**Kick-off: hot-swap carrier for a 2.5-inch drive**

Data-centre technicians replace failed drives from the front aisle while the server runs. They need a carrier that holds one drive, slides into our cage and plugs it into the backplane. We plan 200,000 a year.

**Drive (SFF-8201):** 69.85 ±0.25 mm wide, up to 100.45 long and 15 thick, 250 g, 9 W. M3 side holes lie 14 and 90.6 from the connector end, 3 above the underside. The connector end sits 132.6 behind the face plane, the underside 7.2 below the bay's mid-height. Mating takes up to 45 N, unplugging 25 N.

**Bay (metal):** 76.0 to 76.6 wide; roof and floor 8.2 to 8.8 from mid-height. Its front edge lies 2.0 to 2.3 behind the face plane. The right wall has a slot, 5 high and 5 long, starting 4.3 behind that plane. Three backplane LEDs stand 3.5 apart vertically, 36.3 left of centre and 135.8 behind the face. Their signals must show at the front; the carrier gets no power.

**Targets**
- Swapping without tools: at most 20 N at the handle to close, 8 N to release. Released, the handle offers at least 5 mm to the fingers.
- Those 20 N must cover at least the last 2.5 mm in and the first 2.5 mm out.
- The open handle survives a 20 N pull at its end.
- Shut, nothing stands over 1 mm proud. Nothing ever reaches over 2.5 mm past the bay wall's inner face.
- Earth contact with the cage on all four sides before the connector mates; no gap between contacts, and no air hole, longer than 10 mm.
- At least 30% of the front open to air, which may warm by 15 K.
- At most 50 g empty; plastics UL 94 V-0; 500 swaps.

We mould, stamp, cast, machine, extrude and finish in house. Suppliers cover fasteners, wire forms, gaskets, turned parts, cables, circuit boards and labels.

The designer's answer:

**Seventy newtons at the backplane**

I measure from the middle of the face: x to the right, y into the bay, z up. The connector needs 45 N. Earth contacts rubbing on the cage add drag, which I estimate at 25 N in the lowest bay. That makes 70 N going in and 50 N coming out. A plain push at the face would need all 70 N against a limit of 20, so the handle has to be a lever working against the bay.

The slot in the right wall gives it a hold. I put a vertical pivot at x 34.4, y 4.5. A claw reaches 5.2 mm from it into the slot, and the handle runs 47.4 mm the other way. With the claw square to the slot, closing takes 70 × 5.2 / 47.4 = 7.7 N, plus a little for the latch. While the claw still enters at a slant, with the wall only 3.5 mm from the pivot, it takes up to 7.7 × 5.2 / 3.5 = 11.4 N, before friction. A 20 mm thumb lever would need 27 N there.

For the way out, a heel on the lever bears on the wall's front edge. It runs to x 38.4, 0.5 past the rails, so that it finds the edge in a wide bay too. At 50 N and an arm of 5.4 mm, the pull is 5.7 N.

The lever opens to 60 degrees, where the claw's back meets a slanted wall in the front housing. A 20 N pull there is the worst load in the carrier. If the claw bears at its outer end, 4.4 mm from the pivot, it takes 20 × 47.4 / 4.4 = 215 N. Its 4 × 2.2 mm section, 1.9 mm further in, then sees 215 × 1.9 / 3.2 = 128 MPa. Glass-filled PBT breaks at about 130, so the lever is die-cast zinc, which yields above 200.

If the contact spreads, its mean arm is 3.5 mm, and the pin carries 271 + 20 = 291 N. Each ear of the housing takes half. Beside the hole it has two ligaments of 1.5 × 2.2 mm, so the mean stress is 22 MPa and the peak about three times that. PBT-GF30 bears this if no knit line crosses the ear, so the pivot holes are drilled, not cored. The 2 mm pin bends at the hub's end, 1.25 mm from the middle of each ear: 145 × 1.25 / 0.785 = 231 MPa, which cold-drawn stainless wire bears.

**Air through the handle**

Lamps and release button take the left 24 mm of a 74 × 15 mm face. Thirty percent open means 333 mm², and it has to come from the part that the handle covers. A solid handle 7 mm high, with two 1.5 mm housing walls, would leave 5 × 41 = 205 mm². So the handle is a full-height frame round a window of 41.3 × 10.5 mm. A thin sleeve behind the frame stiffens it and carries the catch.

**Closing a gap that varies**

Above the housing the gap to the cage varies from 0.7 to 1.3 mm. Conductive foam could fill it, but it would be dragged sideways 500 times, and the air window would still need a perforated sheet. One stamping does both. A 0.1 mm sheet of hard 301 stainless lies across the back of the housing, and its edges fold forward into arched fingers: three pairs above and below, one pair at each side. The upper and lower crests stand 9.2 from mid-height, so the cage flattens them by 0.4 to 1.0 mm. Their tips slide in shallow recesses, out of reach of the cage's edge. I estimate 700 MPa per millimetre of flattening, which hard strip should bear; set is to be tested.

Behind the window the sheet has 24 vents of 4.7 × 3.7 mm, together 415 mm². At 9 W and 15 K the drive needs 0.5 l/s, which passes them at 1.2 m/s.

**Rails under 3 mm thick**

Between the widest drive and the narrowest bay there are 2.95 mm a side. I take 2.8 mm rails, 70.2 apart inside and 75.8 across. Folded 1 mm steel is possible, but a flush M3 head needs 1.55 mm of depth, and the lamp signals need a carrier of their own. Solid zinc rails would be 7.4 cm³, or 49 g, which is the whole mass allowance. In PBT-GF30 the same volume is 11 g.

One moulding for housing and rails would need slides from outside for the drive holes and one between the rails for the lamp channel, and the sheet could not be clamped in. So there are three mouldings. Each rail ends in a cross arm behind the sheet. The arms lap, and one of three screws goes through the lap. Corner hooks hold the rails until the screws are in.

The LEDs sit at the back and there is no power on the carrier, so the light itself has to travel. Three bought fibres would be three pieces to bend and fix. I mould three 1.2 mm polycarbonate bars as one piece, joined by thin ties, and lay them in a channel in the left rail. They rise over the drive-screw bosses and end in 1.8 mm rods at the face.

**Holding it shut**

The lever's tip moves in and out, and so does a finger on a button, so a hook fixed to the button could not hold it. I put a flat latch between them that slides sideways. The button's rib drives a 40 degree ramp: 2.4 mm of press gives 2 mm of slide, against a bite of 1.1 mm. Two equal compression springs return latch and button, each with about 0.85 N as fitted. A torsion spring round the lever's hub throws the handle out. The lever can go 0.3 mm past flush, so that the latch always drops in.

The latch is a V-0 PBT with PTFE, to slide on PA6 and PBT. Acetal may slide more easily, but it burns and would miss V-0.

**Making and assembling**

At 200,000 a year, tools for moulding, die casting and progressive stamping are justified. Deep moulded pockets get 0.5 degrees of draft, the casting 1 degree. The pin is headed from stainless wire with a knurled middle, and the springs are coiled. Only the 2.2 × 13 thread-forming screws are catalogue parts.

The button goes into the housing from behind, then the latch with its spring, the button's spring and the sheet. The left rail follows with the light pipe already in it, then the right rail and the screws. The lever comes from the front with its spring held wound and the latch held aside. The pin is pressed in from above.

**Against the brief**

- Drive fit: met. Gap 70.2 for at most 70.1; 101 mm of length for 100.45.
- Closing force: not shown yet. The sum gives up to 11.4 N, which leaves 8.6 N for friction and the latch. But the slanted claw also thrusts the left rail against its wall; that friction and the claw's own have to be worked out. Before the claw bites, though, the hand pushes the contacts' drag directly, up to 25 N in the lowest bay. Whether the 20 N limit holds there too is a question for the buyer; if so, the fingers must be softer.
- Release force: to be tested; I estimate 3.3 to 6.2 N.
- No tools: met at the bay. Changing the drive in its carrier takes a screwdriver, for four M3 screws.
- Signals at the front: the pipes need no power; their brightness is to be tested.
- Handle offered: met. The heel stops it after 8 degrees at the least, 6.6 mm at the tip.
- Driven travel: met in length, about 2.7 mm in and 3.7 mm out in the worst bay, for 2.5. Whether 20 N cover the way in hangs on the friction above.
- 20 N pull: met by calculation.
- Proud of the face: met, flush within about 0.1 mm. Swing past the wall: met, 2.1 mm.
- Earth contact: met above and below, about 14 mm before home. **Missed at the sides** in the widest bay if the carrier lies against one wall: the far fingers then stand 0.2 mm clear. Centred, they press by 0.2 mm. Before release the side crests must stand 0.4 mm further out, to press by 0.2 mm there too; the near fingers are then flattened by up to 1.0 mm, so their stress, the room at their tips and the added drag have to be worked out.
- Contact gaps and holes: met at about 8 mm, at the corners, except in that same case.
- Open front: met, 37%. The 15 K rise is to be tested: a 15 mm drive in the lowest bay leaves only 0.4 mm above it and 1.0 below, far tighter than my vents. The pressure that 0.5 l/s needs there is to be calculated first.
- Mass: met, 35 g.
- V-0: all plastics are chosen in grades with this rating. The latch's may slide less easily than acetal, so release force and wear have to be tested with it. Whether the clear polycarbonate keeps its rating at 1.2 mm and less is to be confirmed.
- 500 swaps: to be tested.

Three more weak spots. I estimate that the fingers beside the vents use up their tips' 0.9 mm of room at 0.7 mm of flattening; in a lower bay the sheet then has to bow. In proportion, the lowest bay's 1.0 mm takes about 1.3 mm of room, so the recesses must reach 0.4 mm further forward, and the fingers then be tested. Lever and drive have no earth strip of their own; the drive earths through its connector. What a static discharge to the lever does must be tested before release. And under a high roof the left rail's sprung bow, with its crest at 8.2, does not touch. The drive's weight lies behind the fingers, so the rails' rear ends can then sink to the floor, up to 1 mm low, before the connector meets. Whether its lead-in takes that is to be tested.

Two changes are not yet in the model: it still has the side crests 0.4 mm too far in, and the upper and lower recesses 0.4 mm too short.

design.py (build123d, millimetres) builds the pieces and their assembly, and ends with product, the parts list, where each made piece names the folder of its shop programs. Its other words: bodies: what moves as one, the first standing still; joins: how the copies of a body hold; joints: a tree, each at 0 in the pose drawn; after: joints that move first; holds_by: the pair that keeps a setting, or hand, or load; flexible: thin and springy; stops: copies that meet at the end of a range; followers: pushed along until they touch; springs: their two ends; order: each copy with the way it comes from, and how far; show: about six seconds of the product at work; stands: false if it is held, hung or bolted down; mounted: what a wall, door or bench holds; part_of: the larger machine; carries: the load of its use; yearly: how many are made in a year; spec: the ratings, loads, sizes and flows of such a product; aside: pushed off its place meanwhile; tools: tool points with their payload.

FILE: design.py
"""Hot-swap carrier for a 2.5 inch drive. The pieces share one origin, the middle of the face: x to the right, y into the bay, z up."""
from math import cos, degrees, radians, sin, tan

from build123d import *


DRAFT, CAST_DRAFT, PLAY, EDGE, BEVEL = 0.5, 1, 0.1, 0.4, 0.3
SLOPE = tan(radians(DRAFT))

# Drive, SFF-8201: 69.85 wide, 100.45 long, M3 side holes 14 and 90.6 from its connector end and 3 above its underside
RAIL_IN, HOLE_Y, HOLE_PITCH, HOLE_Z = 35.1, 42, 76.6, -4.2
HOLE_D, SINK_D = 3.2, 6.3  # countersinks to ISO 15065, for M3 screws to ISO 7046
HOLES = [(HOLE_Y, HOLE_Z), (HOLE_Y + HOLE_PITCH, HOLE_Z)]

# Bezel
WIDTH, HEIGHT, DEPTH, BACK_Y = 74, 15, 18.2, 22
SEAT_X, SEAT_Y, SEAT_R = -13.3, 2.5, 1.1  # the lever's seat
PIVOT_X, PIVOT_Y, EAR_R, EAR_HOLE = 34.4, 4.5, 2.6, 2.15
EAR_Z = 5.3  # the ears thicken inward to here, to bear a pull on the open lever
TOP_SEAT, TOP_SEAT_Y, SIDE_SEAT, SIDE_SEAT_Y = 7.2, 7, 36.6, 9.2  # recesses in which the fingers' tips slide
LEAD = 0.6  # bevels that lift the tips into these recesses
MOUTH_H, MOUTH_Y = 12.4, 7.7  # room for the lever's sleeve and hub
LAMP_X, LAMP_PITCH, LAMP_D = -34.1, 3.5, 2
LAMPS = [(LAMP_X, k * LAMP_PITCH) for k in (-1, 0, 1)]
FACE_T, POCKET_H, ROOM_H, RIB_H, AIR_H = 1.5, 11.9, 11.4, 11, 11.6
PIPE_ROOM, BUTTON_ROOM, SIDE_ROOM, WALL_X = (-35.2, -32.6), (-27.95, -14.65), (31.9, 35.2), -29.4
NOTCH_FLOOR, SIDE_ROOM_Y, BOSS_Y, BOSS_D, BOSS_CORE = 9.9, 11, 11, 4.4, 2.2
HOOK_Z, HOOK_X, HOOK_Y, HOOK_END = 5.9, 35.35, 23, 24.2
BARB, HOOK_GRIP, HOOK_FOOT, HOOK_SLOT = 0.6, 0.4, 14, 34.7  # a shallow barb, and a slit that frees a long arm, so that filled plastic snaps
SCREWS = [(-30.3, -3.4), (-12.1, 3.4), (32.7, 0)]
SCREW_D, SCREW_L, PILOT_D, CLEAR_D, PILOT_DEPTH = 2.2, 13, 1.95, 2.4, 10

# Lever and pivot
LEVER_OPEN, OVERTRAVEL = 60, 0.3  # it meets its seat a little past flush, so that the latch always drops in
LEVER_SHUT = -round(degrees(OVERTRAVEL / (PIVOT_X - SEAT_X)), 2)
WINDOW, WINDOW_H, WINDOW_R = (-10.8, 30.5), 10.5, 0.6
PAD_X, PAD_FRONT, PAD_BACK, HEEL_LIP = 31.6, 0.4, 1.6, (36.6, 37.4)  # the lower pad, and the raised lip at its end
HEEL_X, HEEL_Y = 38.4, 0.9  # the heel runs on past the rails, to bear on the front edge of any bay that they fit
HUB_R, HUB_H, COLLAR_D, COLLAR_H = 2.5, 6, 3.6, 2 * EAR_Z - 3 * PLAY
CLAW_REACH, CLAW_FRONT, CLAW_BACK, CLAW_R, CLAW_H = 5.2, -0.2, 2, 0.8, 4
SLEEVE, SLEEVE_H, SLEEVE_Y = (-11.65, 32.15), 12.1, 7.3
CATCH_X, CATCH_Y, LAND = -12.9, 6.4, 0.3
PIN_D, BORE_D, KNURL_D, KNURL_L = 2, 2, 2.1, 4  # the pin turns in the ears; a straight knurl, drawn plain, holds it in the hub, whose hole is that of an ISO 8742 grooved pin
WIRE, COIL_R, COIL_PITCH, COIL_TURNS, PRELOAD = 0.35, 2.1, 0.37, 4, 45
LEG_ANGLE, BEZEL_LEG, LEVER_LEG, LEG_SLOT = 30, 4.5, 2.6, (3, 1.5)  # the bezel's leg leaves the coil at this angle and lies in a slot
COIL_ANGLE = 360 * COIL_TURNS + 180 + LEG_ANGLE
LEG_X = PIVOT_X + (COIL_R + WIRE / 2 - (MOUTH_Y - PIVOT_Y) * sin(radians(LEG_ANGLE))) / cos(radians(LEG_ANGLE))

# Button and latch
BUTTON_X, BUTTON_W, BUTTON_H, BUTTON_R, BUTTON_BEVEL, BUTTON_GAP = -21.3, 12.2, 10.2, 0.7, 0.7, 0.2
STROKE, TRAVEL = 2.4, 2  # of the button and of the latch, so that the ramp lies at 40 degrees
GUIDES, GUIDE_GAP, WALL, RIB_T, RIB_R = (12.9, 11.5), 8.5, 1.2, 0.9, 0.3
LATCH_T, LATCH_PLAY, BAR, BAR_Y, NOSE_X, NOSE_Y, NOSE_ARM = 2, 0.2, (-30.2, -9), 19.1, -11.8, 4.3, -15.8
RAMP_Y, RAMP, FRAME_Y = 11.3, 2.4, 13.8
SPRING_D, SPRING_WIRE, SPRING_COILS, SPRING_L, SPRING_FREE = 3.2, 0.3, 12, 8, 11.5  # one for the latch, one for the button
SPRING_Y, SPRING_Z, POST_D, POST_L = 17.2, 4.1, 2.3, 4
SPRING_X = BUTTON_ROOM[0] - (SPRING_Y - SPRING_D / 2 - FACE_T) * SLOPE

# Shield
SHEET, BEND_R, CREST_R, CREST_Y, TOE, TIP_STRIP = 0.1, 0.9, 6, 16, 0.8, 1.2
TOE_PRELOAD = 1  # degrees by which the fingers are bent further than they sit
PAIR_PITCH, PAIR_W, SIDE_W, SLIT, SLIT_ROOT = 23.8, 18.9, 11.4, 0.25, 0.9
PAIRS, GAPS = (-PAIR_PITCH, 0, PAIR_PITCH), (-PAIR_PITCH / 2, PAIR_PITCH / 2)
BAND, GAP_W = 2 * PAIR_PITCH + PAIR_W, PAIR_PITCH - PAIR_W
TOP_ARCH, SIDE_ARCH = (TOP_SEAT, 7.9, 2.3), (SIDE_SEAT, 9.9, 2.3)  # seat, y of the tip, rise
AIR_WAY, VENT, VENT_R, VENT_WEB, VENT_COUNT = (-8.9, 30.5), (4.7, 3.7), 0.3, 0.25, (8, 3)
VENTS = [(sum(AIR_WAY) / 2 + p.position.X, p.position.Y) for p in GridLocations(VENT[0] + VENT_WEB, VENT[1] + VENT_WEB, *VENT_COUNT)]
PIPE_HOLE, GAP_Z = 2.2, 6.1  # between the pairs the back ends at this height, under the rails' tabs

RAIL_OUT, RAIL_LOW, RAIL_END, RAIL_Y, RIGHT_TOP, RIM = 37.9, -7.8, 134.8, 24.3, 2, 1.3
LEFT_SHOULDER = 27.7  # from here the left rail's top falls to its bow
LEFT_TOP = 6.4  # low enough for its bow to pass under a roof that presses the fingers by 1
ROOF, SILL = LEFT_TOP - RIM, RAIL_LOW + RIM
TIP, TIP_TAPER, SHOULDER_Y = 1.3, 0.5, 33.2
ARM_Y, ARM_BACK, GUSSET_X, GUSSET_Y = BACK_Y + SHEET, 26.7, 32.2, 32
TAB, TAB_Y, LEDGE_Y, TONGUE_X, TONGUE_Y = (9.8, 14), DEPTH + PLAY, 19.2, 33.6, 21.4
NOTCH_X, NOTCH_Y = HOOK_X - BARB - PLAY, HOOK_Y - PLAY / 2
LAP, LAP_SLANT = (-19, -10.3), 0.9  # the left arm lies in front of the right one
LAP_Y = RAIL_Y - (LAP[1] - LAP[0]) * SLOPE
BOW, BOW_RISE, BOW_T = (37.5, 73.5), 1.8, 1
LABEL_Y, LABEL_Z, LABEL, LABEL_DEPTH = 54.5, -3.1, (13, 5.4), 0.4
LEFT_CORES, RIGHT_CORE, RIGHT_CORE_Z, CORE_SLOT, PIPE_WAY = [((-31, -20.5), 2.6), ((-28, -20.5), -2.6)], (31.7, 33.5), 3.8, 3.2, -32.3
FLOOR_X, STRIP_END, HOLE_BOSS = -36.9, 101.5, 3.2
STRIP_TOP = HOLE_Z + HOLE_BOSS
KEY_Y, KEY = 88.5, (3, 3.4)  # square pocket in the left rail
KEEPER_X, KEEPER_Y, KEEPER_LOW = 33.3, 133, -5.8  # holds the pipes' rear ends
LIP_Y, LIP_L, LIP_GRIP, LIP_WINDOW = (36, 75), 3, 0.5, 2  # snap lips in front of the rail's two small windows

# Light pipe: three bars that rise over the screw bosses and end in round rods behind the lamp windows
PIPE, PIPE_X, PIPE_Z, PIPE_PITCH, PIPE_R, ROD_D = 1.2, -36.25, 1.9, 2.2, 5, 1.8
FRONT_JOG, SIDE_JOG, REAR_JOG, TIES = (25, 33.5), (23.4, 28.1), (122.5, 130.3), (66, 110)
TIE_T, TIE_L = 0.5, 0.6
PIPE_TOP, PIPE_IN = PIPE_Z + PIPE_PITCH + PIPE / 2, PIPE_X + PIPE / 2 + 0.05


def across(y):
    """The plane at depth y, with x and z as its axes; it faces the front."""
    return Plane.XZ.offset(-y)


def core(span, high, floor, mouth, z=0, corner=EDGE):
    """A drafted pocket along y; its sizes hold at the floor."""
    with BuildPart() as pocket:
        with BuildSketch(across(floor)), Locations((sum(span) / 2, z)):
            RectangleRounded(span[1] - span[0], high, corner)
        extrude(amount=floor - mouth)
        draft(pocket.faces().sort_by(Axis.Y)[1:-1], across(floor), DRAFT if mouth > floor else -DRAFT)
    return pocket.part


def block(x, y, z):
    """A box between two x, two y and two z."""
    return Solid.make_box(*(abs(b - a) for a, b in (x, y, z)), Plane((min(x), min(y), min(z))))


def front_cores():
    """In the bezel: the lever's mouth between the ears, the air tunnel, the slot for the spring's leg, and the notch whose slanted wall stops the claw's back."""
    with BuildPart() as mouth:
        add(core((SEAT_X + PLAY, WIDTH), MOUTH_H, MOUTH_Y, 0))
        with BuildSketch(Plane.XY.offset(EAR_Z), Plane.XY.offset(-EAR_Z - HEIGHT)), Locations((PIVOT_X, PIVOT_Y)):
            Circle(EAR_R)
            Rectangle(2 * EAR_R, MOUTH_Y, align=(Align.CENTER, Align.MIN))
        extrude(amount=HEIGHT, mode=Mode.SUBTRACT)
    with BuildPart() as notch:
        with Locations(Location((PIVOT_X, PIVOT_Y), LEVER_OPEN)), Locations((0, CLAW_BACK)):
            Box(WIDTH, WIDTH, CLAW_H + 6 * PLAY, align=(Align.MIN, Align.MAX, Align.CENTER))
        add(block((0, WIDTH), (MOUTH_Y, NOTCH_FLOOR), (-HEIGHT, HEIGHT)), mode=Mode.INTERSECT)
    return [mouth.part, core((WINDOW[0] + 2 * PLAY, WINDOW[1]), AIR_H, BACK_Y, SEAT_Y),
            block((LEG_X - LEG_SLOT[0], LEG_X), (MOUTH_Y, NOTCH_FLOOR), (EAR_Z - LEG_SLOT[1], EAR_Z)), notch.part]


def boss_core():
    """From below the bezel: it hollows the left screw's boss behind the face"""
    with BuildPart() as pocket:
        with BuildSketch(Plane.XY.offset(SCREWS[0][1] + BOSS_CORE / 2)), Locations((SCREWS[0][0], (FACE_T + BOSS_Y) / 2)):
            RectangleRounded(BOSS_CORE, BOSS_Y - FACE_T, EDGE)
        extrude(amount=-HEIGHT / 2, taper=-DRAFT)
    return pocket.part


def hook_room():
    """Behind the bezel: what sets the four snap hooks free of its side walls."""
    return core((-WIDTH, WIDTH), 2 * HOOK_Z, HOOK_FOOT, HOOK_END + 1) - block((-HOOK_SLOT, HOOK_SLOT), (0, DEPTH), (-HEIGHT, HEIGHT))


def make_bezel():
    half, tip, slide = WIDTH / 2, HOOK_X - BARB, LATCH_T + LATCH_PLAY
    side = [(half, SIDE_SEAT_Y), (SIDE_SEAT, SIDE_SEAT_Y), (SIDE_SEAT - (HOOK_END - SIDE_SEAT_Y) * SLOPE, HOOK_Y + EDGE), (HOOK_X + BARB, HOOK_END),
            (HOOK_X, HOOK_END), (tip, HOOK_Y + LAND), (tip, HOOK_Y), (HOOK_X, HOOK_Y), (HOOK_X - PLAY, HOOK_FOOT),
            (HOOK_SLOT, HOOK_FOOT), (HOOK_SLOT, LEDGE_Y), (TAB[1], LEDGE_Y), (TAB[1], DEPTH), (TAB[0], DEPTH), (TAB[0], LEDGE_Y)]  # notches locate the rails' tabs
    with BuildPart() as bezel:
        with BuildSketch() as plan:
            Polygon((-half + PLAY, 0), (SEAT_X, 0), (SEAT_X, SEAT_Y), (PIVOT_X, SEAT_Y), (PIVOT_X, PIVOT_Y), (half, PIVOT_Y),
                    *side, *[(-x, y) for x, y in side[::-1]])
            fillet(plan.vertices().sort_by_distance((SEAT_X, SEAT_Y))[0], SEAT_R)
            with Locations((PIVOT_X, PIVOT_Y)):
                Circle(EAR_R)
        extrude(amount=HEIGHT / 2, both=True)
        flanks = bezel.edges().filter_by(Axis.Z, reverse=True).filter_by(lambda e: e.length > EAR_R and abs(e.center().X) > HOOK_X + PLAY)
        fillet(flanks + bezel.faces().sort_by(Axis.Y)[0].edges().sort_by(Axis.X)[:3], BEVEL)
        # The side walls end short of the four snap hooks; the inner walls run on to bear the shield
        add(hook_room(), mode=Mode.SUBTRACT)
        add(core((sum(PIPE_ROOM) / 2, SCREWS[2][0] + BOSS_D / 2), RIB_H, BACK_Y, HOOK_FOOT))
        # The fingers' recess above and below, and the bevels that lead their tips onto the walls
        with BuildSketch(Plane.YZ):
            Polygon((TOP_SEAT_Y, HEIGHT), (TOP_SEAT_Y, TOP_SEAT), (DEPTH, TOP_SEAT), (LEDGE_Y, TOP_SEAT - LEAD), (LEDGE_Y, HEIGHT))
            mirror(about=Plane.XZ)
        extrude(amount=BAND / 2 + 2 * PLAY, both=True, mode=Mode.SUBTRACT)
        with BuildSketch():
            Polygon((SIDE_SEAT - LEAD, HOOK_FOOT), (SIDE_SEAT, HOOK_FOOT - 2 * LEAD), (SIDE_SEAT, HOOK_FOOT))
            mirror(about=Plane.YZ)
        extrude(amount=HOOK_Z - PLAY, both=True, mode=Mode.SUBTRACT)
        add([*front_cores(), boss_core()], mode=Mode.SUBTRACT)
        with BuildSketch(across(BACK_Y)), Locations(SCREWS[1]):
            Circle(BOSS_D / 2)
            Rectangle(BOSS_D, RIB_H, align=(Align.MAX, Align.CENTER), mode=Mode.SUBTRACT)
        extrude(amount=BACK_Y - BOSS_Y, taper=DRAFT)
        # Cored from behind: rooms for the pipes, the button and the latch, and the screws' pilot holes
        add([core(PIPE_ROOM, ROOM_H, FACE_T, BACK_Y), core(BUTTON_ROOM, POCKET_H, FACE_T, BACK_Y)], mode=Mode.SUBTRACT)
        boss_top = SCREWS[0][1] + BOSS_D / 2  # over the left screw's boss the pipes' room is wider
        add(core((PIPE_ROOM[0], WALL_X), ROOM_H / 2 - boss_top, FACE_T, BACK_Y, (ROOM_H / 2 + boss_top) / 2), mode=Mode.SUBTRACT)
        add([core(SIDE_ROOM, (ROOM_H - BOSS_D) / 2, SIDE_ROOM_Y, BACK_Y, s * (ROOM_H + BOSS_D) / 4) for s in (1, -1)], mode=Mode.SUBTRACT)
        for span, front in (((BUTTON_X, NOSE_X), NOSE_Y - LATCH_PLAY), ((LAMP_X, BUTTON_X), FRAME_Y - PLAY / 2), ((BUTTON_X, BAR[1]), BAR_Y - PLAY / 2)):
            add(core(span, slide, front, BACK_Y, corner=PLAY), mode=Mode.SUBTRACT)
        with BuildSketch(across(BACK_Y)), Locations(*SCREWS):
            Circle(PILOT_D / 2)
        extrude(amount=PILOT_DEPTH, taper=DRAFT, mode=Mode.SUBTRACT)
        # Face: lamp windows and the button's bevelled opening
        with BuildSketch(across(FACE_T)):
            with Locations(*LAMPS):
                Circle(LAMP_D / 2)
            with Locations((BUTTON_X, 0)):
                RectangleRounded(BUTTON_W + 2 * BUTTON_GAP, BUTTON_H + 2 * BUTTON_GAP, BUTTON_R + BUTTON_GAP)
        extrude(amount=FACE_T, mode=Mode.SUBTRACT)
        chamfer(bezel.faces().sort_by(Axis.Y)[0].inner_wires().sort_by(SortBy.LENGTH)[-1].edges(), BUTTON_BEVEL)
        with Locations((PIVOT_X, PIVOT_Y)):
            Hole(EAR_HOLE / 2)
    return bezel.part


def window_core():
    """The air window through the lever."""
    with BuildPart() as window:
        with BuildSketch(across(0)), Locations((sum(WINDOW) / 2, 0)):
            RectangleRounded(WINDOW[1] - WINDOW[0], WINDOW_H, WINDOW_R)
        extrude(amount=-MOUTH_Y, taper=CAST_DRAFT)
    return window.part


def make_lever():
    left, back = SEAT_X + 3 * PLAY, SEAT_Y - OVERTRAVEL + MOUTH_H / 2 * tan(radians(CAST_DRAFT))
    pivot = Plane.XY.shift_origin((PIVOT_X, PIVOT_Y))
    with BuildPart() as lever:
        # Upper half of the frame, with the pad and a hollow for the bezel's ear
        with BuildSketch() as plan:
            Polygon((left, 0), (PAD_X, 0), (PAD_X + PAD_FRONT / 2, PAD_FRONT), (HEEL_LIP[1], PAD_FRONT), (HEEL_LIP[1], PAD_BACK),
                    (PIVOT_X - EAR_R / 2, PAD_BACK), (PAD_X + EDGE, back), (left, back))
            fillet(plan.vertices().sort_by_distance((left, back))[0], SEAT_R)
        extrude(amount=HEIGHT / 2)
        draft(lever.faces().filter_by(lambda f: abs(f.normal_at().Z) < 0.1 and f.normal_at().Y > -0.1), Plane.XY, CAST_DRAFT)
        chamfer(lever.edges().group_by(Axis.Z)[-1].sort_by(Axis.Y)[:3], BEVEL)
        # The heel, with its lip; its back is bevelled, so that it swings out over the bay's edge before it bears
        with BuildSketch():
            Polygon((HEEL_LIP[0], PLAY), (HEEL_LIP[1], PLAY), (HEEL_X, HEEL_Y - BEVEL), (HEEL_X, HEEL_Y), (HEEL_LIP[1], PAD_BACK),
                    (HEEL_LIP[0] - EDGE, PAD_BACK), (HEEL_LIP[0] - EDGE, HEEL_Y))
        extrude(amount=HEIGHT / 2, taper=CAST_DRAFT)
        # The sleeve stiffens the frame and ends in the catch
        with BuildSketch():
            Polygon((SLEEVE[0], WALL), (SLEEVE[1], WALL), (SLEEVE[1], SLEEVE_Y), (CATCH_X + LAND, SLEEVE_Y),
                    (CATCH_X, SLEEVE_Y - LAND), (CATCH_X, CATCH_Y), (SLEEVE[0], CATCH_Y))
        extrude(amount=SLEEVE_H / 2, taper=CAST_DRAFT)
        add(block((PIVOT_X - EAR_R - 3 * PLAY, PIVOT_X), (back, MOUTH_Y), (COLLAR_H / 2, HEIGHT)), mode=Mode.SUBTRACT)  # room for the ear
        # Hub, claw and the collar that carries the spring
        with BuildSketch(pivot) as hub:
            Polygon((-EAR_R, WALL - PIVOT_Y), (HUB_R, WALL - PIVOT_Y), (HUB_R, HUB_R), (-EAR_R, HUB_R))
            fillet(hub.vertices().sort_by_distance((HUB_R, HUB_R))[0], HUB_R)
        extrude(amount=HUB_H / 2, taper=CAST_DRAFT)
        with BuildSketch(pivot) as claw:
            Polygon((0, CLAW_FRONT), (CLAW_REACH, CLAW_FRONT), (CLAW_REACH, CLAW_BACK), (0, CLAW_BACK))
            fillet(claw.vertices().sort_by_distance((CLAW_REACH, CLAW_BACK))[0], CLAW_R)
            fillet(claw.vertices().sort_by_distance((CLAW_REACH, CLAW_FRONT))[0], BEVEL)
        extrude(amount=CLAW_H / 2)
        with BuildSketch(pivot):
            Circle(COLLAR_D / 2)
        extrude(amount=COLLAR_H / 2, taper=CAST_DRAFT)
        mirror(about=Plane.XY)
        add(window_core(), mode=Mode.SUBTRACT)
        chamfer(lever.faces().sort_by(Axis.Y)[0].inner_wires()[0].edges(), BEVEL)
        with Locations(pivot):
            Hole(BORE_D / 2)
    return lever.part


def make_button():
    seat, bay, low, high = BACK_Y - SPRING_L, SPRING_D / 2 + 2 * PLAY, SPRING_Z - POST_D / 2, SPRING_Z + POST_D / 2
    face = across(FACE_T).shift_origin((BUTTON_X, FACE_T, 0))
    with BuildPart() as button:
        with BuildSketch(face):
            RectangleRounded(BUTTON_W, BUTTON_H, BUTTON_R)
        extrude(amount=FACE_T)
        fillet(button.faces().sort_by(Axis.Y)[0].edges(), EDGE)
        # Two guide plates stop behind the face and at the shield; each has a bay for the spring, so that the button fits either way up
        with BuildSketch(face):
            RectangleRounded(*GUIDES, EDGE)
        extrude(amount=FACE_T + STROKE - BACK_Y, taper=DRAFT)
        add(core((BUTTON_X - BUTTON_W, BUTTON_X + BUTTON_W), GUIDE_GAP, FACE_T, BACK_Y), mode=Mode.SUBTRACT)
        add(core((BUTTON_X - bay, BUTTON_X + bay), HEIGHT, seat, BACK_Y), mode=Mode.SUBTRACT)
        # The rib's rounded middle drives the latch, and its tongues carry the spring
        with BuildSketch(Plane.YZ.offset(BUTTON_X)):
            Polygon((FACE_T, 0), (RAMP_Y, 0), (RAMP_Y, LATCH_T), (seat, SPRING_Z - bay), (seat, low), (seat + POST_L, low + 2 * PLAY),
                    (seat + POST_L, high - 2 * PLAY), (seat, high), (FACE_T, BUTTON_H / 2))
            mirror(about=Plane.XZ)
        extrude(amount=RIB_T / 2, both=True)
        draft(button.faces().filter_by(Axis.X).filter_by_position(Axis.X, BUTTON_X - RIB_T, BUTTON_X + RIB_T), face, -DRAFT)
        fillet(button.edges().filter_by(Axis.Z).filter_by_position(Axis.Y, RAMP_Y - PLAY, RAMP_Y + PLAY), RIB_R)
    return button.part

def make_latch():
    """A flat slide: the button's rib pushes its ramp to the left and draws its nose off the lever's catch"""
    shoulder, catch, rear = SPRING_X + SPRING_L, CATCH_Y - PLAY / 2, BACK_Y - LATCH_PLAY + PLAY / 2
    along = Vector(TRAVEL, STROKE).normalized()
    touch = Vector(BUTTON_X - RIB_T / 2 + (RAMP_Y - FACE_T) * SLOPE + RIB_R * (1 - along.Y), RAMP_Y - RIB_R * (1 - along.X))
    foot, head = (touch + along * (reach / along.Y) for reach in (-RAMP / 2, RAMP + 2 * PLAY))
    horn, neck = foot.X - 2 * WALL, CATCH_X - 3 * PLAY
    with BuildPart() as latch:
        with BuildSketch() as plan:
            Polygon((BAR[0], rear), (BAR[0], FRAME_Y), (horn, FRAME_Y), (horn, foot.Y), foot, head, (NOSE_ARM, head.Y), (NOSE_ARM, NOSE_Y),
                    (neck, NOSE_Y), (NOSE_X, catch - LAND), (NOSE_X, catch), (neck, catch), (neck, MOUTH_Y + WALL), (NOSE_X, MOUTH_Y + 2 * WALL),
                    (NOSE_X, BAR_Y), (BAR[1], BAR_Y), (BAR[1], rear))
            fillet(plan.vertices().filter_by(lambda v: v.Y > RAMP_Y and abs(v.X - NOSE_X) > PLAY), LAND)
            # A window keeps the spring squeezed until its end, which stands out above and below, bears on the bezel's wall
            with Locations((shoulder, SPRING_Y)):
                Rectangle(SPRING_L + PLAY, SPRING_D + 4 * PLAY, align=(Align.MAX, Align.CENTER), mode=Mode.SUBTRACT)
        extrude(amount=LATCH_T / 2, both=True)
        with BuildSketch(Plane.YZ.offset(shoulder)), Locations((SPRING_Y, 0)):
            Circle(LATCH_T / 2 - PLAY / 2)
        extrude(amount=-POST_L)
    return latch.part


def arch(seat, tip, rise):
    """A finger's middle line as (y, distance from the carrier's middle), from the shield's back to the tip."""
    y, h = BACK_Y + SHEET / 2, seat + SHEET / 2
    with BuildLine() as line:
        FilletPolyline((y, 0), (y, h), (CREST_Y, seat + rise), (tip + TOE, h), (tip, h), radius=[r + SHEET / 2 for r in (BEND_R, CREST_R, BEND_R)])
    return line.wire()


def make_shield():
    with BuildPart() as shield:
        for plane, shape, wide in ((Plane.YZ, TOP_ARCH, BAND), (Plane((0, 0, 0), (0, 1, 0), (0, 0, -1)), SIDE_ARCH, SIDE_W)):
            with BuildSketch(plane):
                trace(arch(*shape), SHEET)
                mirror(about=Plane.XZ)
            extrude(amount=wide / 2, both=True)
        # Three pairs of fingers above and below, with a strip along their tips, and one pair at each side
        for s in (1, -1):
            outer, slit_y = (s * GAP_Z, s * HEIGHT), BACK_Y - SLIT_ROOT
            for x in GAPS:
                add(block((x - GAP_W / 2, x + GAP_W / 2), (TOP_ARCH[1] + TIP_STRIP, ARM_Y), outer), mode=Mode.SUBTRACT)
                add(block((x - SLIT / 2, x + SLIT / 2), (0, ARM_Y), outer), mode=Mode.SUBTRACT)  # parts the strip so that each pair bends alone
            for x in PAIRS:
                add(block((x - SLIT / 2, x + SLIT / 2), (TOP_ARCH[1] + TIP_STRIP, slit_y), outer), mode=Mode.SUBTRACT)
            add(block((s * SIDE_SEAT, s * WIDTH), (SIDE_ARCH[1] + TIP_STRIP, slit_y), (-SLIT / 2, SLIT / 2)), mode=Mode.SUBTRACT)
        with BuildSketch(across(ARM_Y)):
            with Locations(*VENTS):
                RectangleRounded(*VENT, VENT_R)
            with Locations(*SCREWS):
                Circle(CLEAR_D / 2)
            with Locations(*LAMPS):
                Circle(PIPE_HOLE / 2)
        extrude(amount=SHEET, mode=Mode.SUBTRACT)
    return shield.part


def arm_back(x):
    """The rear face of a cross arm, drafted from its rail; x counts toward that rail."""
    return ARM_BACK - (GUSSET_X - x) * SLOPE


def rail(side, top, shoulder, arm_end, tip):
    """What the rails share: outline, bow, cross arm with tab and snap tongue, gussets and holes. side: 1 right, -1 left."""
    high, fall, tongue = HEIGHT / 2, (SHOULDER_Y - TAB_Y) * SLOPE, HOOK_X - BARB + HOOK_GRIP
    plan = [*arm_end, (TAB[0], ARM_Y), (TAB[0] + PLAY, TAB_Y), (TAB[1] - PLAY, TAB_Y), (TAB[1], ARM_Y),
            (TONGUE_X, ARM_Y), (TONGUE_X, TONGUE_Y), (NOTCH_X, TONGUE_Y), (tongue, NOTCH_Y - BARB), (tongue, NOTCH_Y), (NOTCH_X, NOTCH_Y),
            (NOTCH_X, RAIL_Y), (RAIL_OUT - TIP, RAIL_Y), (RAIL_OUT, RAIL_Y + TIP / 2), (RAIL_OUT, KEEPER_Y), (RAIL_OUT - TIP_TAPER, RAIL_END),
            *tip, (RAIL_IN, GUSSET_Y), (GUSSET_X, ARM_BACK)]  # the gusset ends short of the longest drive
    with BuildPart() as part:
        with BuildSketch(Plane.YZ):
            with BuildLine():
                Polyline((BOW[1], top), (RAIL_END - TIP, top), (RAIL_END, top - TIP / 2), (RAIL_END, RAIL_LOW + TIP), (RAIL_END - TIP, RAIL_LOW),
                         (SHOULDER_Y, RAIL_LOW), (TAB_Y, RAIL_LOW + fall), (TAB_Y, high - fall), (shoulder, high - (SHOULDER_Y - shoulder) * SLOPE),
                         (BOW[0] - 1, top), (BOW[0], top))
                SagittaArc((BOW[0], top), (BOW[1], top), BOW_RISE)
            make_face()
        extrude(amount=RAIL_OUT, both=True)
        with BuildSketch():
            Polygon(*[(side * x, y) for x, y in plan][::side])
        extrude(amount=HEIGHT, both=True, mode=Mode.INTERSECT)
        fillet(part.faces().sort_by(Axis.X, reverse=side > 0)[0].edges().filter_by(Axis.Z, reverse=True), BEVEL)
        add(block((-WIDTH, WIDTH), (TAB_Y, ARM_Y), (-GAP_Z - PLAY, GAP_Z + PLAY)), mode=Mode.SUBTRACT)
        with BuildSketch(Plane.YZ.offset(side * RAIL_IN)), Locations((arm_back(RAIL_IN), SILL)):
            Rectangle(GUSSET_Y - ARM_BACK, ROOF - SILL, align=Align.MIN)
        extrude(amount=side * (GUSSET_X - RAIL_IN), taper=-DRAFT, mode=Mode.SUBTRACT)
        with Locations(Plane((side * RAIL_OUT, 0, 0), (0, 1, 0), (side, 0, 0))), Locations(*[(y, side * z) for y, z in HOLES]):
            CounterSinkHole(HOLE_D / 2, SINK_D / 2, counter_sink_angle=90)
        with BuildSketch(across(ARM_Y)), Locations(*SCREWS):
            Circle(CLEAR_D / 2)
        extrude(amount=ARM_Y - ARM_BACK - PLAY, mode=Mode.SUBTRACT)
    return part.part


def bow_slit(top):
    """Under a rail's bow: it turns the bow into a spring that takes up the play in the bay's track."""
    with BuildPart() as slit:
        with BuildSketch(Plane.YZ):
            with BuildLine():
                path = SagittaArc((BOW[0], top - 1.5 * BOW_T), (BOW[1], top - 1.5 * BOW_T), BOW_RISE)
            SlotArc(path, BOW_T)
        extrude(amount=RAIL_OUT, both=True)
    return slit.part


def make_right_rail():
    end = LAP[0] - LAP_SLANT + PLAY
    with BuildPart() as right:
        add(rail(1, RIGHT_TOP, SHOULDER_Y, [(end, arm_back(end)), (LAP[0] + PLAY, RAIL_Y), (LAP[1] + PLAY, LAP_Y), (LAP[1] + LAP_SLANT + PLAY, ARM_Y)], [(RAIL_IN, RAIL_END)]))
        add([core(AIR_WAY, AIR_H, ARM_BACK, ARM_Y), bow_slit(RIGHT_TOP)], mode=Mode.SUBTRACT)
        add([core(RIGHT_CORE, CORE_SLOT, ARM_BACK - WALL, ARM_Y, s * RIGHT_CORE_Z) for s in (1, -1)], mode=Mode.SUBTRACT)
        with BuildSketch(Plane.YZ.offset(RAIL_OUT)), Locations((LABEL_Y, LABEL_Z)):
            RectangleRounded(*LABEL, EDGE)
        extrude(amount=-LABEL_DEPTH, mode=Mode.SUBTRACT)
    return right.part


def pipe_way():
    """The pipes' way through the left cross arm."""
    return core((FLOOR_X, PIPE_WAY), ROOF - SILL, ARM_BACK + PLAY, TONGUE_Y, (ROOF + SILL) / 2)


def channel():
    """The pipes' channel in the left rail; it runs over the strip and bosses that bear on the drive."""
    with BuildPart() as room:
        with BuildSketch(Plane.YZ.offset(FLOOR_X)):
            with BuildLine():
                Polyline((BOW[1], ROOF), (KEEPER_Y, ROOF), (KEEPER_Y, SILL), (ARM_BACK, SILL), (ARM_BACK, ROOF), (BOW[0], ROOF))
                SagittaArc((BOW[0], ROOF), (BOW[1], ROOF), BOW_RISE)
            make_face()
            Polygon((HOLE_Y, RAIL_LOW), (STRIP_END, RAIL_LOW), (STRIP_END, STRIP_TOP), (HOLE_Y, STRIP_TOP), mode=Mode.SUBTRACT)
            with Locations(*HOLES):
                Circle(HOLE_BOSS, mode=Mode.SUBTRACT)
            with Locations((KEY_Y, HOLE_Z)):
                Rectangle(*KEY)
        extrude(amount=-RAIL_IN - FLOOR_X)
    return room.part


def make_left_rail():
    end = -LAP[0] + LAP_SLANT
    keeper = [(RAIL_IN, RAIL_END), (KEEPER_X, RAIL_END - 2 * PLAY), (KEEPER_X, KEEPER_Y + 2 * PLAY), (RAIL_IN, KEEPER_Y)]
    with BuildPart() as left:
        add(rail(-1, LEFT_TOP, LEFT_SHOULDER, [(end, arm_back(end)), (-LAP[0], RAIL_Y), (-LAP[1], LAP_Y), (-LAP[1] - LAP_SLANT, ARM_Y)], keeper))
        add([pipe_way(), channel()], mode=Mode.SUBTRACT)
        add([core(span, CORE_SLOT, ARM_BACK, ARM_Y, z) for span, z in LEFT_CORES], mode=Mode.SUBTRACT)
        # Two lips snap over the top pipe, each with a window behind it
        for y in LIP_Y:
            with BuildSketch(across(y)):
                Polygon((PIPE_IN, ROOF), (PIPE_IN, PIPE_TOP - LIP_GRIP), (-RAIL_IN, PIPE_TOP), (-RAIL_IN, ROOF))
            extrude(amount=LIP_L / 2, both=True)
            add(block((-RAIL_OUT, FLOOR_X), (y - LIP_L / 2, y + LIP_L / 2), (ROOF - LIP_WINDOW, ROOF)), mode=Mode.SUBTRACT)
        add(bow_slit(LEFT_TOP), mode=Mode.SUBTRACT)
        # The keeper stands behind the drive, stepped up from the rail's foot, and has an eye for each pipe
        add(block((-RAIL_IN, 0), (KEEPER_Y, RAIL_END), (RAIL_LOW, KEEPER_LOW)), mode=Mode.SUBTRACT)
        for _, z in LAMPS:
            add(block((-RAIL_OUT, PIPE_IN), (KEEPER_Y, RAIL_END), (z - PIPE / 2 - PLAY, z + PIPE / 2 + PLAY)), mode=Mode.SUBTRACT)
    return left.part


def pipe_path():
    """The pipes' middle line from above."""
    with BuildLine() as line:
        FilletPolyline((LAMP_X, 0), (LAMP_X, SIDE_JOG[0]), (PIPE_X, SIDE_JOG[1]), (PIPE_X, RAIL_END), radius=PIPE_R)
    return line.wire()


def make_light_pipe():
    start = ARM_Y + PLAY
    with BuildPart() as pipe:
        with BuildSketch(Plane.YZ):
            for k in (-1, 0, 1):
                lamp, run = k * LAMP_PITCH, PIPE_Z + k * PIPE_PITCH
                with BuildLine():
                    FilletPolyline((start, lamp), (FRONT_JOG[0], lamp), (FRONT_JOG[1], run), (REAR_JOG[0], run), (REAR_JOG[1], lamp), (RAIL_END, lamp), radius=PIPE_R)
                trace(line_width=PIPE)
        extrude(amount=-RAIL_OUT)
        with BuildSketch():
            trace(pipe_path(), PIPE)
        extrude(amount=HEIGHT, both=True, mode=Mode.INTERSECT)
        # Thin ties join the three; the outer ones locate them between shield and keeper
        with Locations((LAMP_X, start + TIE_L / 2, 0), (PIPE_X, KEEPER_Y - 4 * PLAY - TIE_L / 2, 0)):
            Box(TIE_T, TIE_L, 2 * LAMP_PITCH)
        with Locations(*[(PIPE_X, y, PIPE_Z) for y in TIES]):
            Box(TIE_T, TIE_L, 2 * PIPE_PITCH)
        with BuildSketch(across(start)), Locations(*LAMPS):
            Circle(ROD_D / 2)
        extrude(amount=start - PLAY)
        chamfer(pipe.edges().group_by(Axis.Y)[0], 2 * PLAY)
    return pipe.part


def make_pivot_pin():
    with BuildPart() as pin:
        Cylinder(PIN_D / 2, HEIGHT, align=(Align.CENTER, Align.CENTER, Align.MAX))
        chamfer(pin.edges().filter_by(GeomType.CIRCLE), 2 * PLAY)
        with Locations((0, 0, -HEIGHT / 2)):
            Cylinder(KNURL_D / 2, KNURL_L)
    return pin.part


def spring_path():
    """The lever spring's wire, from the lever's leg up to the bezel's."""
    with BuildLine() as line:
        coil = Helix(COIL_PITCH, COIL_PITCH * COIL_ANGLE / 360, COIL_R)
        Line(coil @ 0 - (coil % 0) * LEVER_LEG, coil @ 0)
        Line(coil @ 1, coil @ 1 + (coil % 1) * BEZEL_LEG)
    return line.wire()


def make_lever_spring():
    path = spring_path()
    with BuildPart() as spring:
        with BuildSketch(Plane(path @ 0, z_dir=path % 0)):
            Circle(WIRE / 2)
        sweep(path=path)
    return spring.part


def make_latch_spring():
    with BuildPart() as spring:
        with BuildSketch():
            Circle(SPRING_D / 2)
            Circle(SPRING_D / 2 - SPRING_WIRE, mode=Mode.SUBTRACT)
        extrude(amount=SPRING_L)
    return spring.part


def make_screw():
    """Pan-head thread-forming screw, 2.2 x 13."""
    with BuildPart() as screw:
        with BuildSketch(Plane.XZ):
            Polygon((0, -SCREW_L), (0.2, -SCREW_L), (SCREW_D / 2, 1.8 - SCREW_L), (SCREW_D / 2, 0), (2.1, 0), (2.1, 1.1), (1.4, 1.8), (0, 1.8))
        revolve(axis=Axis.Z)
    return screw.part


LIFT = round(arch(*TOP_ARCH).bounding_box().max.Y + SHEET / 2, 2)
HOME = Location((0, 0, LIFT))
COIL_AT = Location((PIVOT_X, PIVOT_Y, LIFT + HUB_H / 2 + WIRE / 2 + PLAY), (0, 0, 180))

if __name__ == "__main__":
    screw = make_screw()
    assembly = Compound(children=[
        HOME * make_bezel(),  # Bezel-1
        HOME * make_lever(),  # Lever-1
        HOME * make_button(),  # Button-1
        HOME * make_latch(),  # Latch-1
        HOME * make_shield(),  # EMI shield-1
        HOME * make_left_rail(),  # Left rail-1
        HOME * make_right_rail(),  # Right rail-1
        HOME * make_light_pipe(),  # Light pipe-1
        Location((PIVOT_X, PIVOT_Y, LIFT + HEIGHT / 2)) * make_pivot_pin(),  # Pivot pin-1
        COIL_AT * make_lever_spring(),  # Lever spring-1
        Location((SPRING_X, SPRING_Y, LIFT), (0, 90, 0)) * make_latch_spring(),  # Latch spring-1
        Location((BUTTON_X, BACK_Y, LIFT + SPRING_Z), (90, 0, 0)) * make_latch_spring(),  # Latch spring-2
        *[Location((x, arm_back(-x if x < LAP[0] else x), LIFT + z), (-90, 0, 0)) * screw for x, z in SCREWS],  # Screw
    ])

SILVER, GREY = "#a8aaac paint", "#9d9d9b plastic"
FROM_BEHIND = {"from": [0, 1, 0], "travel": 30}
product = {
    "name": "Hot-swap carrier for a 2.5 inch drive",
    "yearly": 200000,
    "pieces": {
        "Bezel": {"folder": "bezel", "material": "PBT-GF30 V0", "finish": SILVER},
        "Lever": {"folder": "lever", "material": "zinc", "finish": SILVER},
        "Button": {"folder": "button", "material": "PA6 V0", "finish": "#a8aaac plastic"},
        "Latch": {"folder": "latch", "material": "PBT V0", "finish": "black plastic"},  # a grade with PTFE, to slide easily
        "EMI shield": {"folder": "emi_shield", "material": "stainless spring steel 301", "finish": "stainless steel", "flexible": True},
        "Left rail": {"folder": "left_rail", "material": "PBT-GF30 V0", "finish": GREY},
        "Right rail": {"folder": "right_rail", "material": "PBT-GF30 V0", "finish": GREY},
        "Light pipe": {"folder": "light_pipe", "material": "PC V0", "finish": "clear"},
        "Pivot pin": {"folder": "pivot_pin", "material": "stainless steel 304", "finish": "stainless steel"},
        "Lever spring": {"folder": "lever_spring", "material": "stainless spring steel 301", "finish": "stainless steel"},
        "Latch spring": {"folder": "latch_spring", "material": "stainless spring steel 301", "finish": "stainless steel"},
        "Screw": {"bought": "TAPPING 2.2x13"},
    },
    "bodies": {"frame": ["Bezel-1"], "lever": ["Lever-1", "Pivot pin-1"], "button": ["Button-1"], "latch": ["Latch-1"]},
    "joins": [["Pivot pin-1", "Lever-1", "press"], ["Left rail-1", "Bezel-1", "snap"], ["Right rail-1", "Bezel-1", "snap"], ["Light pipe-1", "Left rail-1", "snap"]],
    "joints": [
        {"name": "button", "type": "slide", "on": "frame", "moves": "button", "at": [BUTTON_X, 0, LIFT], "axis": [0, 1, 0], "range": [0, STROKE]},
        {"name": "latch", "type": "slide", "on": "frame", "moves": "latch", "at": [BUTTON_X, BAR_Y, LIFT], "axis": [-1, 0, 0], "range": [0, TRAVEL]},
        {"name": "lever", "type": "hinge", "on": "frame", "moves": "lever", "at": [PIVOT_X, PIVOT_Y, LIFT], "axis": [0, 0, 1], "range": [LEVER_SHUT, LEVER_OPEN],
         "after": {"button": STROKE}, "holds_by": ["Latch-1", "Lever-1"]},
    ],
    "stops": [{"joint": "button", "at": 0, "between": ["Button-1", "Bezel-1"]}, {"joint": "button", "at": STROKE, "between": ["Button-1", "EMI shield-1"]},
              {"joint": "lever", "at": LEVER_SHUT, "between": ["Lever-1", "Bezel-1"]}, {"joint": "lever", "at": LEVER_OPEN, "between": ["Lever-1", "Bezel-1"]}],
    "followers": [{"joint": "latch", "between": ["Latch-1", "Button-1", "Lever-1"], "toward": -1}],
    "springs": [{"copy": "Latch spring-1", "from": ["frame", [SPRING_X, SPRING_Y, LIFT]], "to": ["latch", [SPRING_X + SPRING_L, SPRING_Y, LIFT]]},
                {"copy": "Latch spring-2", "from": ["frame", [BUTTON_X, BACK_Y, LIFT + SPRING_Z]], "to": ["button", [BUTTON_X, BACK_Y - SPRING_L, LIFT + SPRING_Z]]},
                {"copy": "Lever spring-1", "from": ["frame", list(COIL_AT * spring_path() @ 1)], "to": ["lever", list(COIL_AT * spring_path() @ 0)]}],
    "order": [
        {"put": ["Bezel-1"]},
        {"put": ["Button-1"], **FROM_BEHIND},
        {"group": "latch", "steps": [{"put": ["Latch-1"]}, {"put": ["Latch spring-1"], "from": [0, 0, 1], "travel": 6}]},
        {"put": ["@latch"], **FROM_BEHIND},
        {"put": ["Latch spring-2"], **FROM_BEHIND},
        {"put": ["EMI shield-1"], **FROM_BEHIND},
        {"group": "left side", "steps": [{"put": ["Left rail-1"]}, {"put": ["Light pipe-1"], "path": [[0, -2.9, 0], [1.8, 0, 0], [0, -140, 0]]}]},
        {"put": ["@left side"], **FROM_BEHIND},
        {"put": ["Right rail-1"], **FROM_BEHIND},
        {"put": ["Screw-1", "Screw-2", "Screw-3"], "from": [0, 1, 0], "travel": 115},
        {"group": "handle", "steps": [{"put": ["Lever-1"]}, {"put": ["Lever spring-1"], "from": [0, 0, 1], "travel": 6}]},
        {"put": ["@handle"], "from": [0, -1, 0], "travel": 15, "aside": {"Latch-1": [-TRAVEL, 0, 0]}},  # a fixture holds the spring wound
        {"put": ["Pivot pin-1"], "from": [0, 0, 1], "travel": 20},
    ],
    "show": [{"move": {"button": STROKE}, "seconds": 0.8}, {"move": {"lever": LEVER_OPEN}, "seconds": 1.2}, {"move": {"button": 0}, "seconds": 0.8},
             {"move": {"lever": 10}, "seconds": 1.8}, {"move": {"lever": 0}, "seconds": 1.4}],
    "carries": [{"on": ["Left rail-1", "Right rail-1"], "newtons": 2.5}],
    "stands": False, "mounted": ["Left rail-1", "Right rail-1"], "part_of": "server",
    "spec": {"mates": [["Right rail-1", "drive 2.5 bay"]],
             "swap": {"pull": [0, -1, 0], "grip": "Lever-1", "release": "button", "tools": False},
             "air": {"in": [0, -1, 0], "watts": 9, "rise": 15}, "size": [135, 78, 18.5], "grams": 35,
             "loads": [{"joint": "lever", "newtons": 20}],
             "work": [{"drive": "button", "by": "finger", "out": "latch", "travel": TRAVEL}]},
}
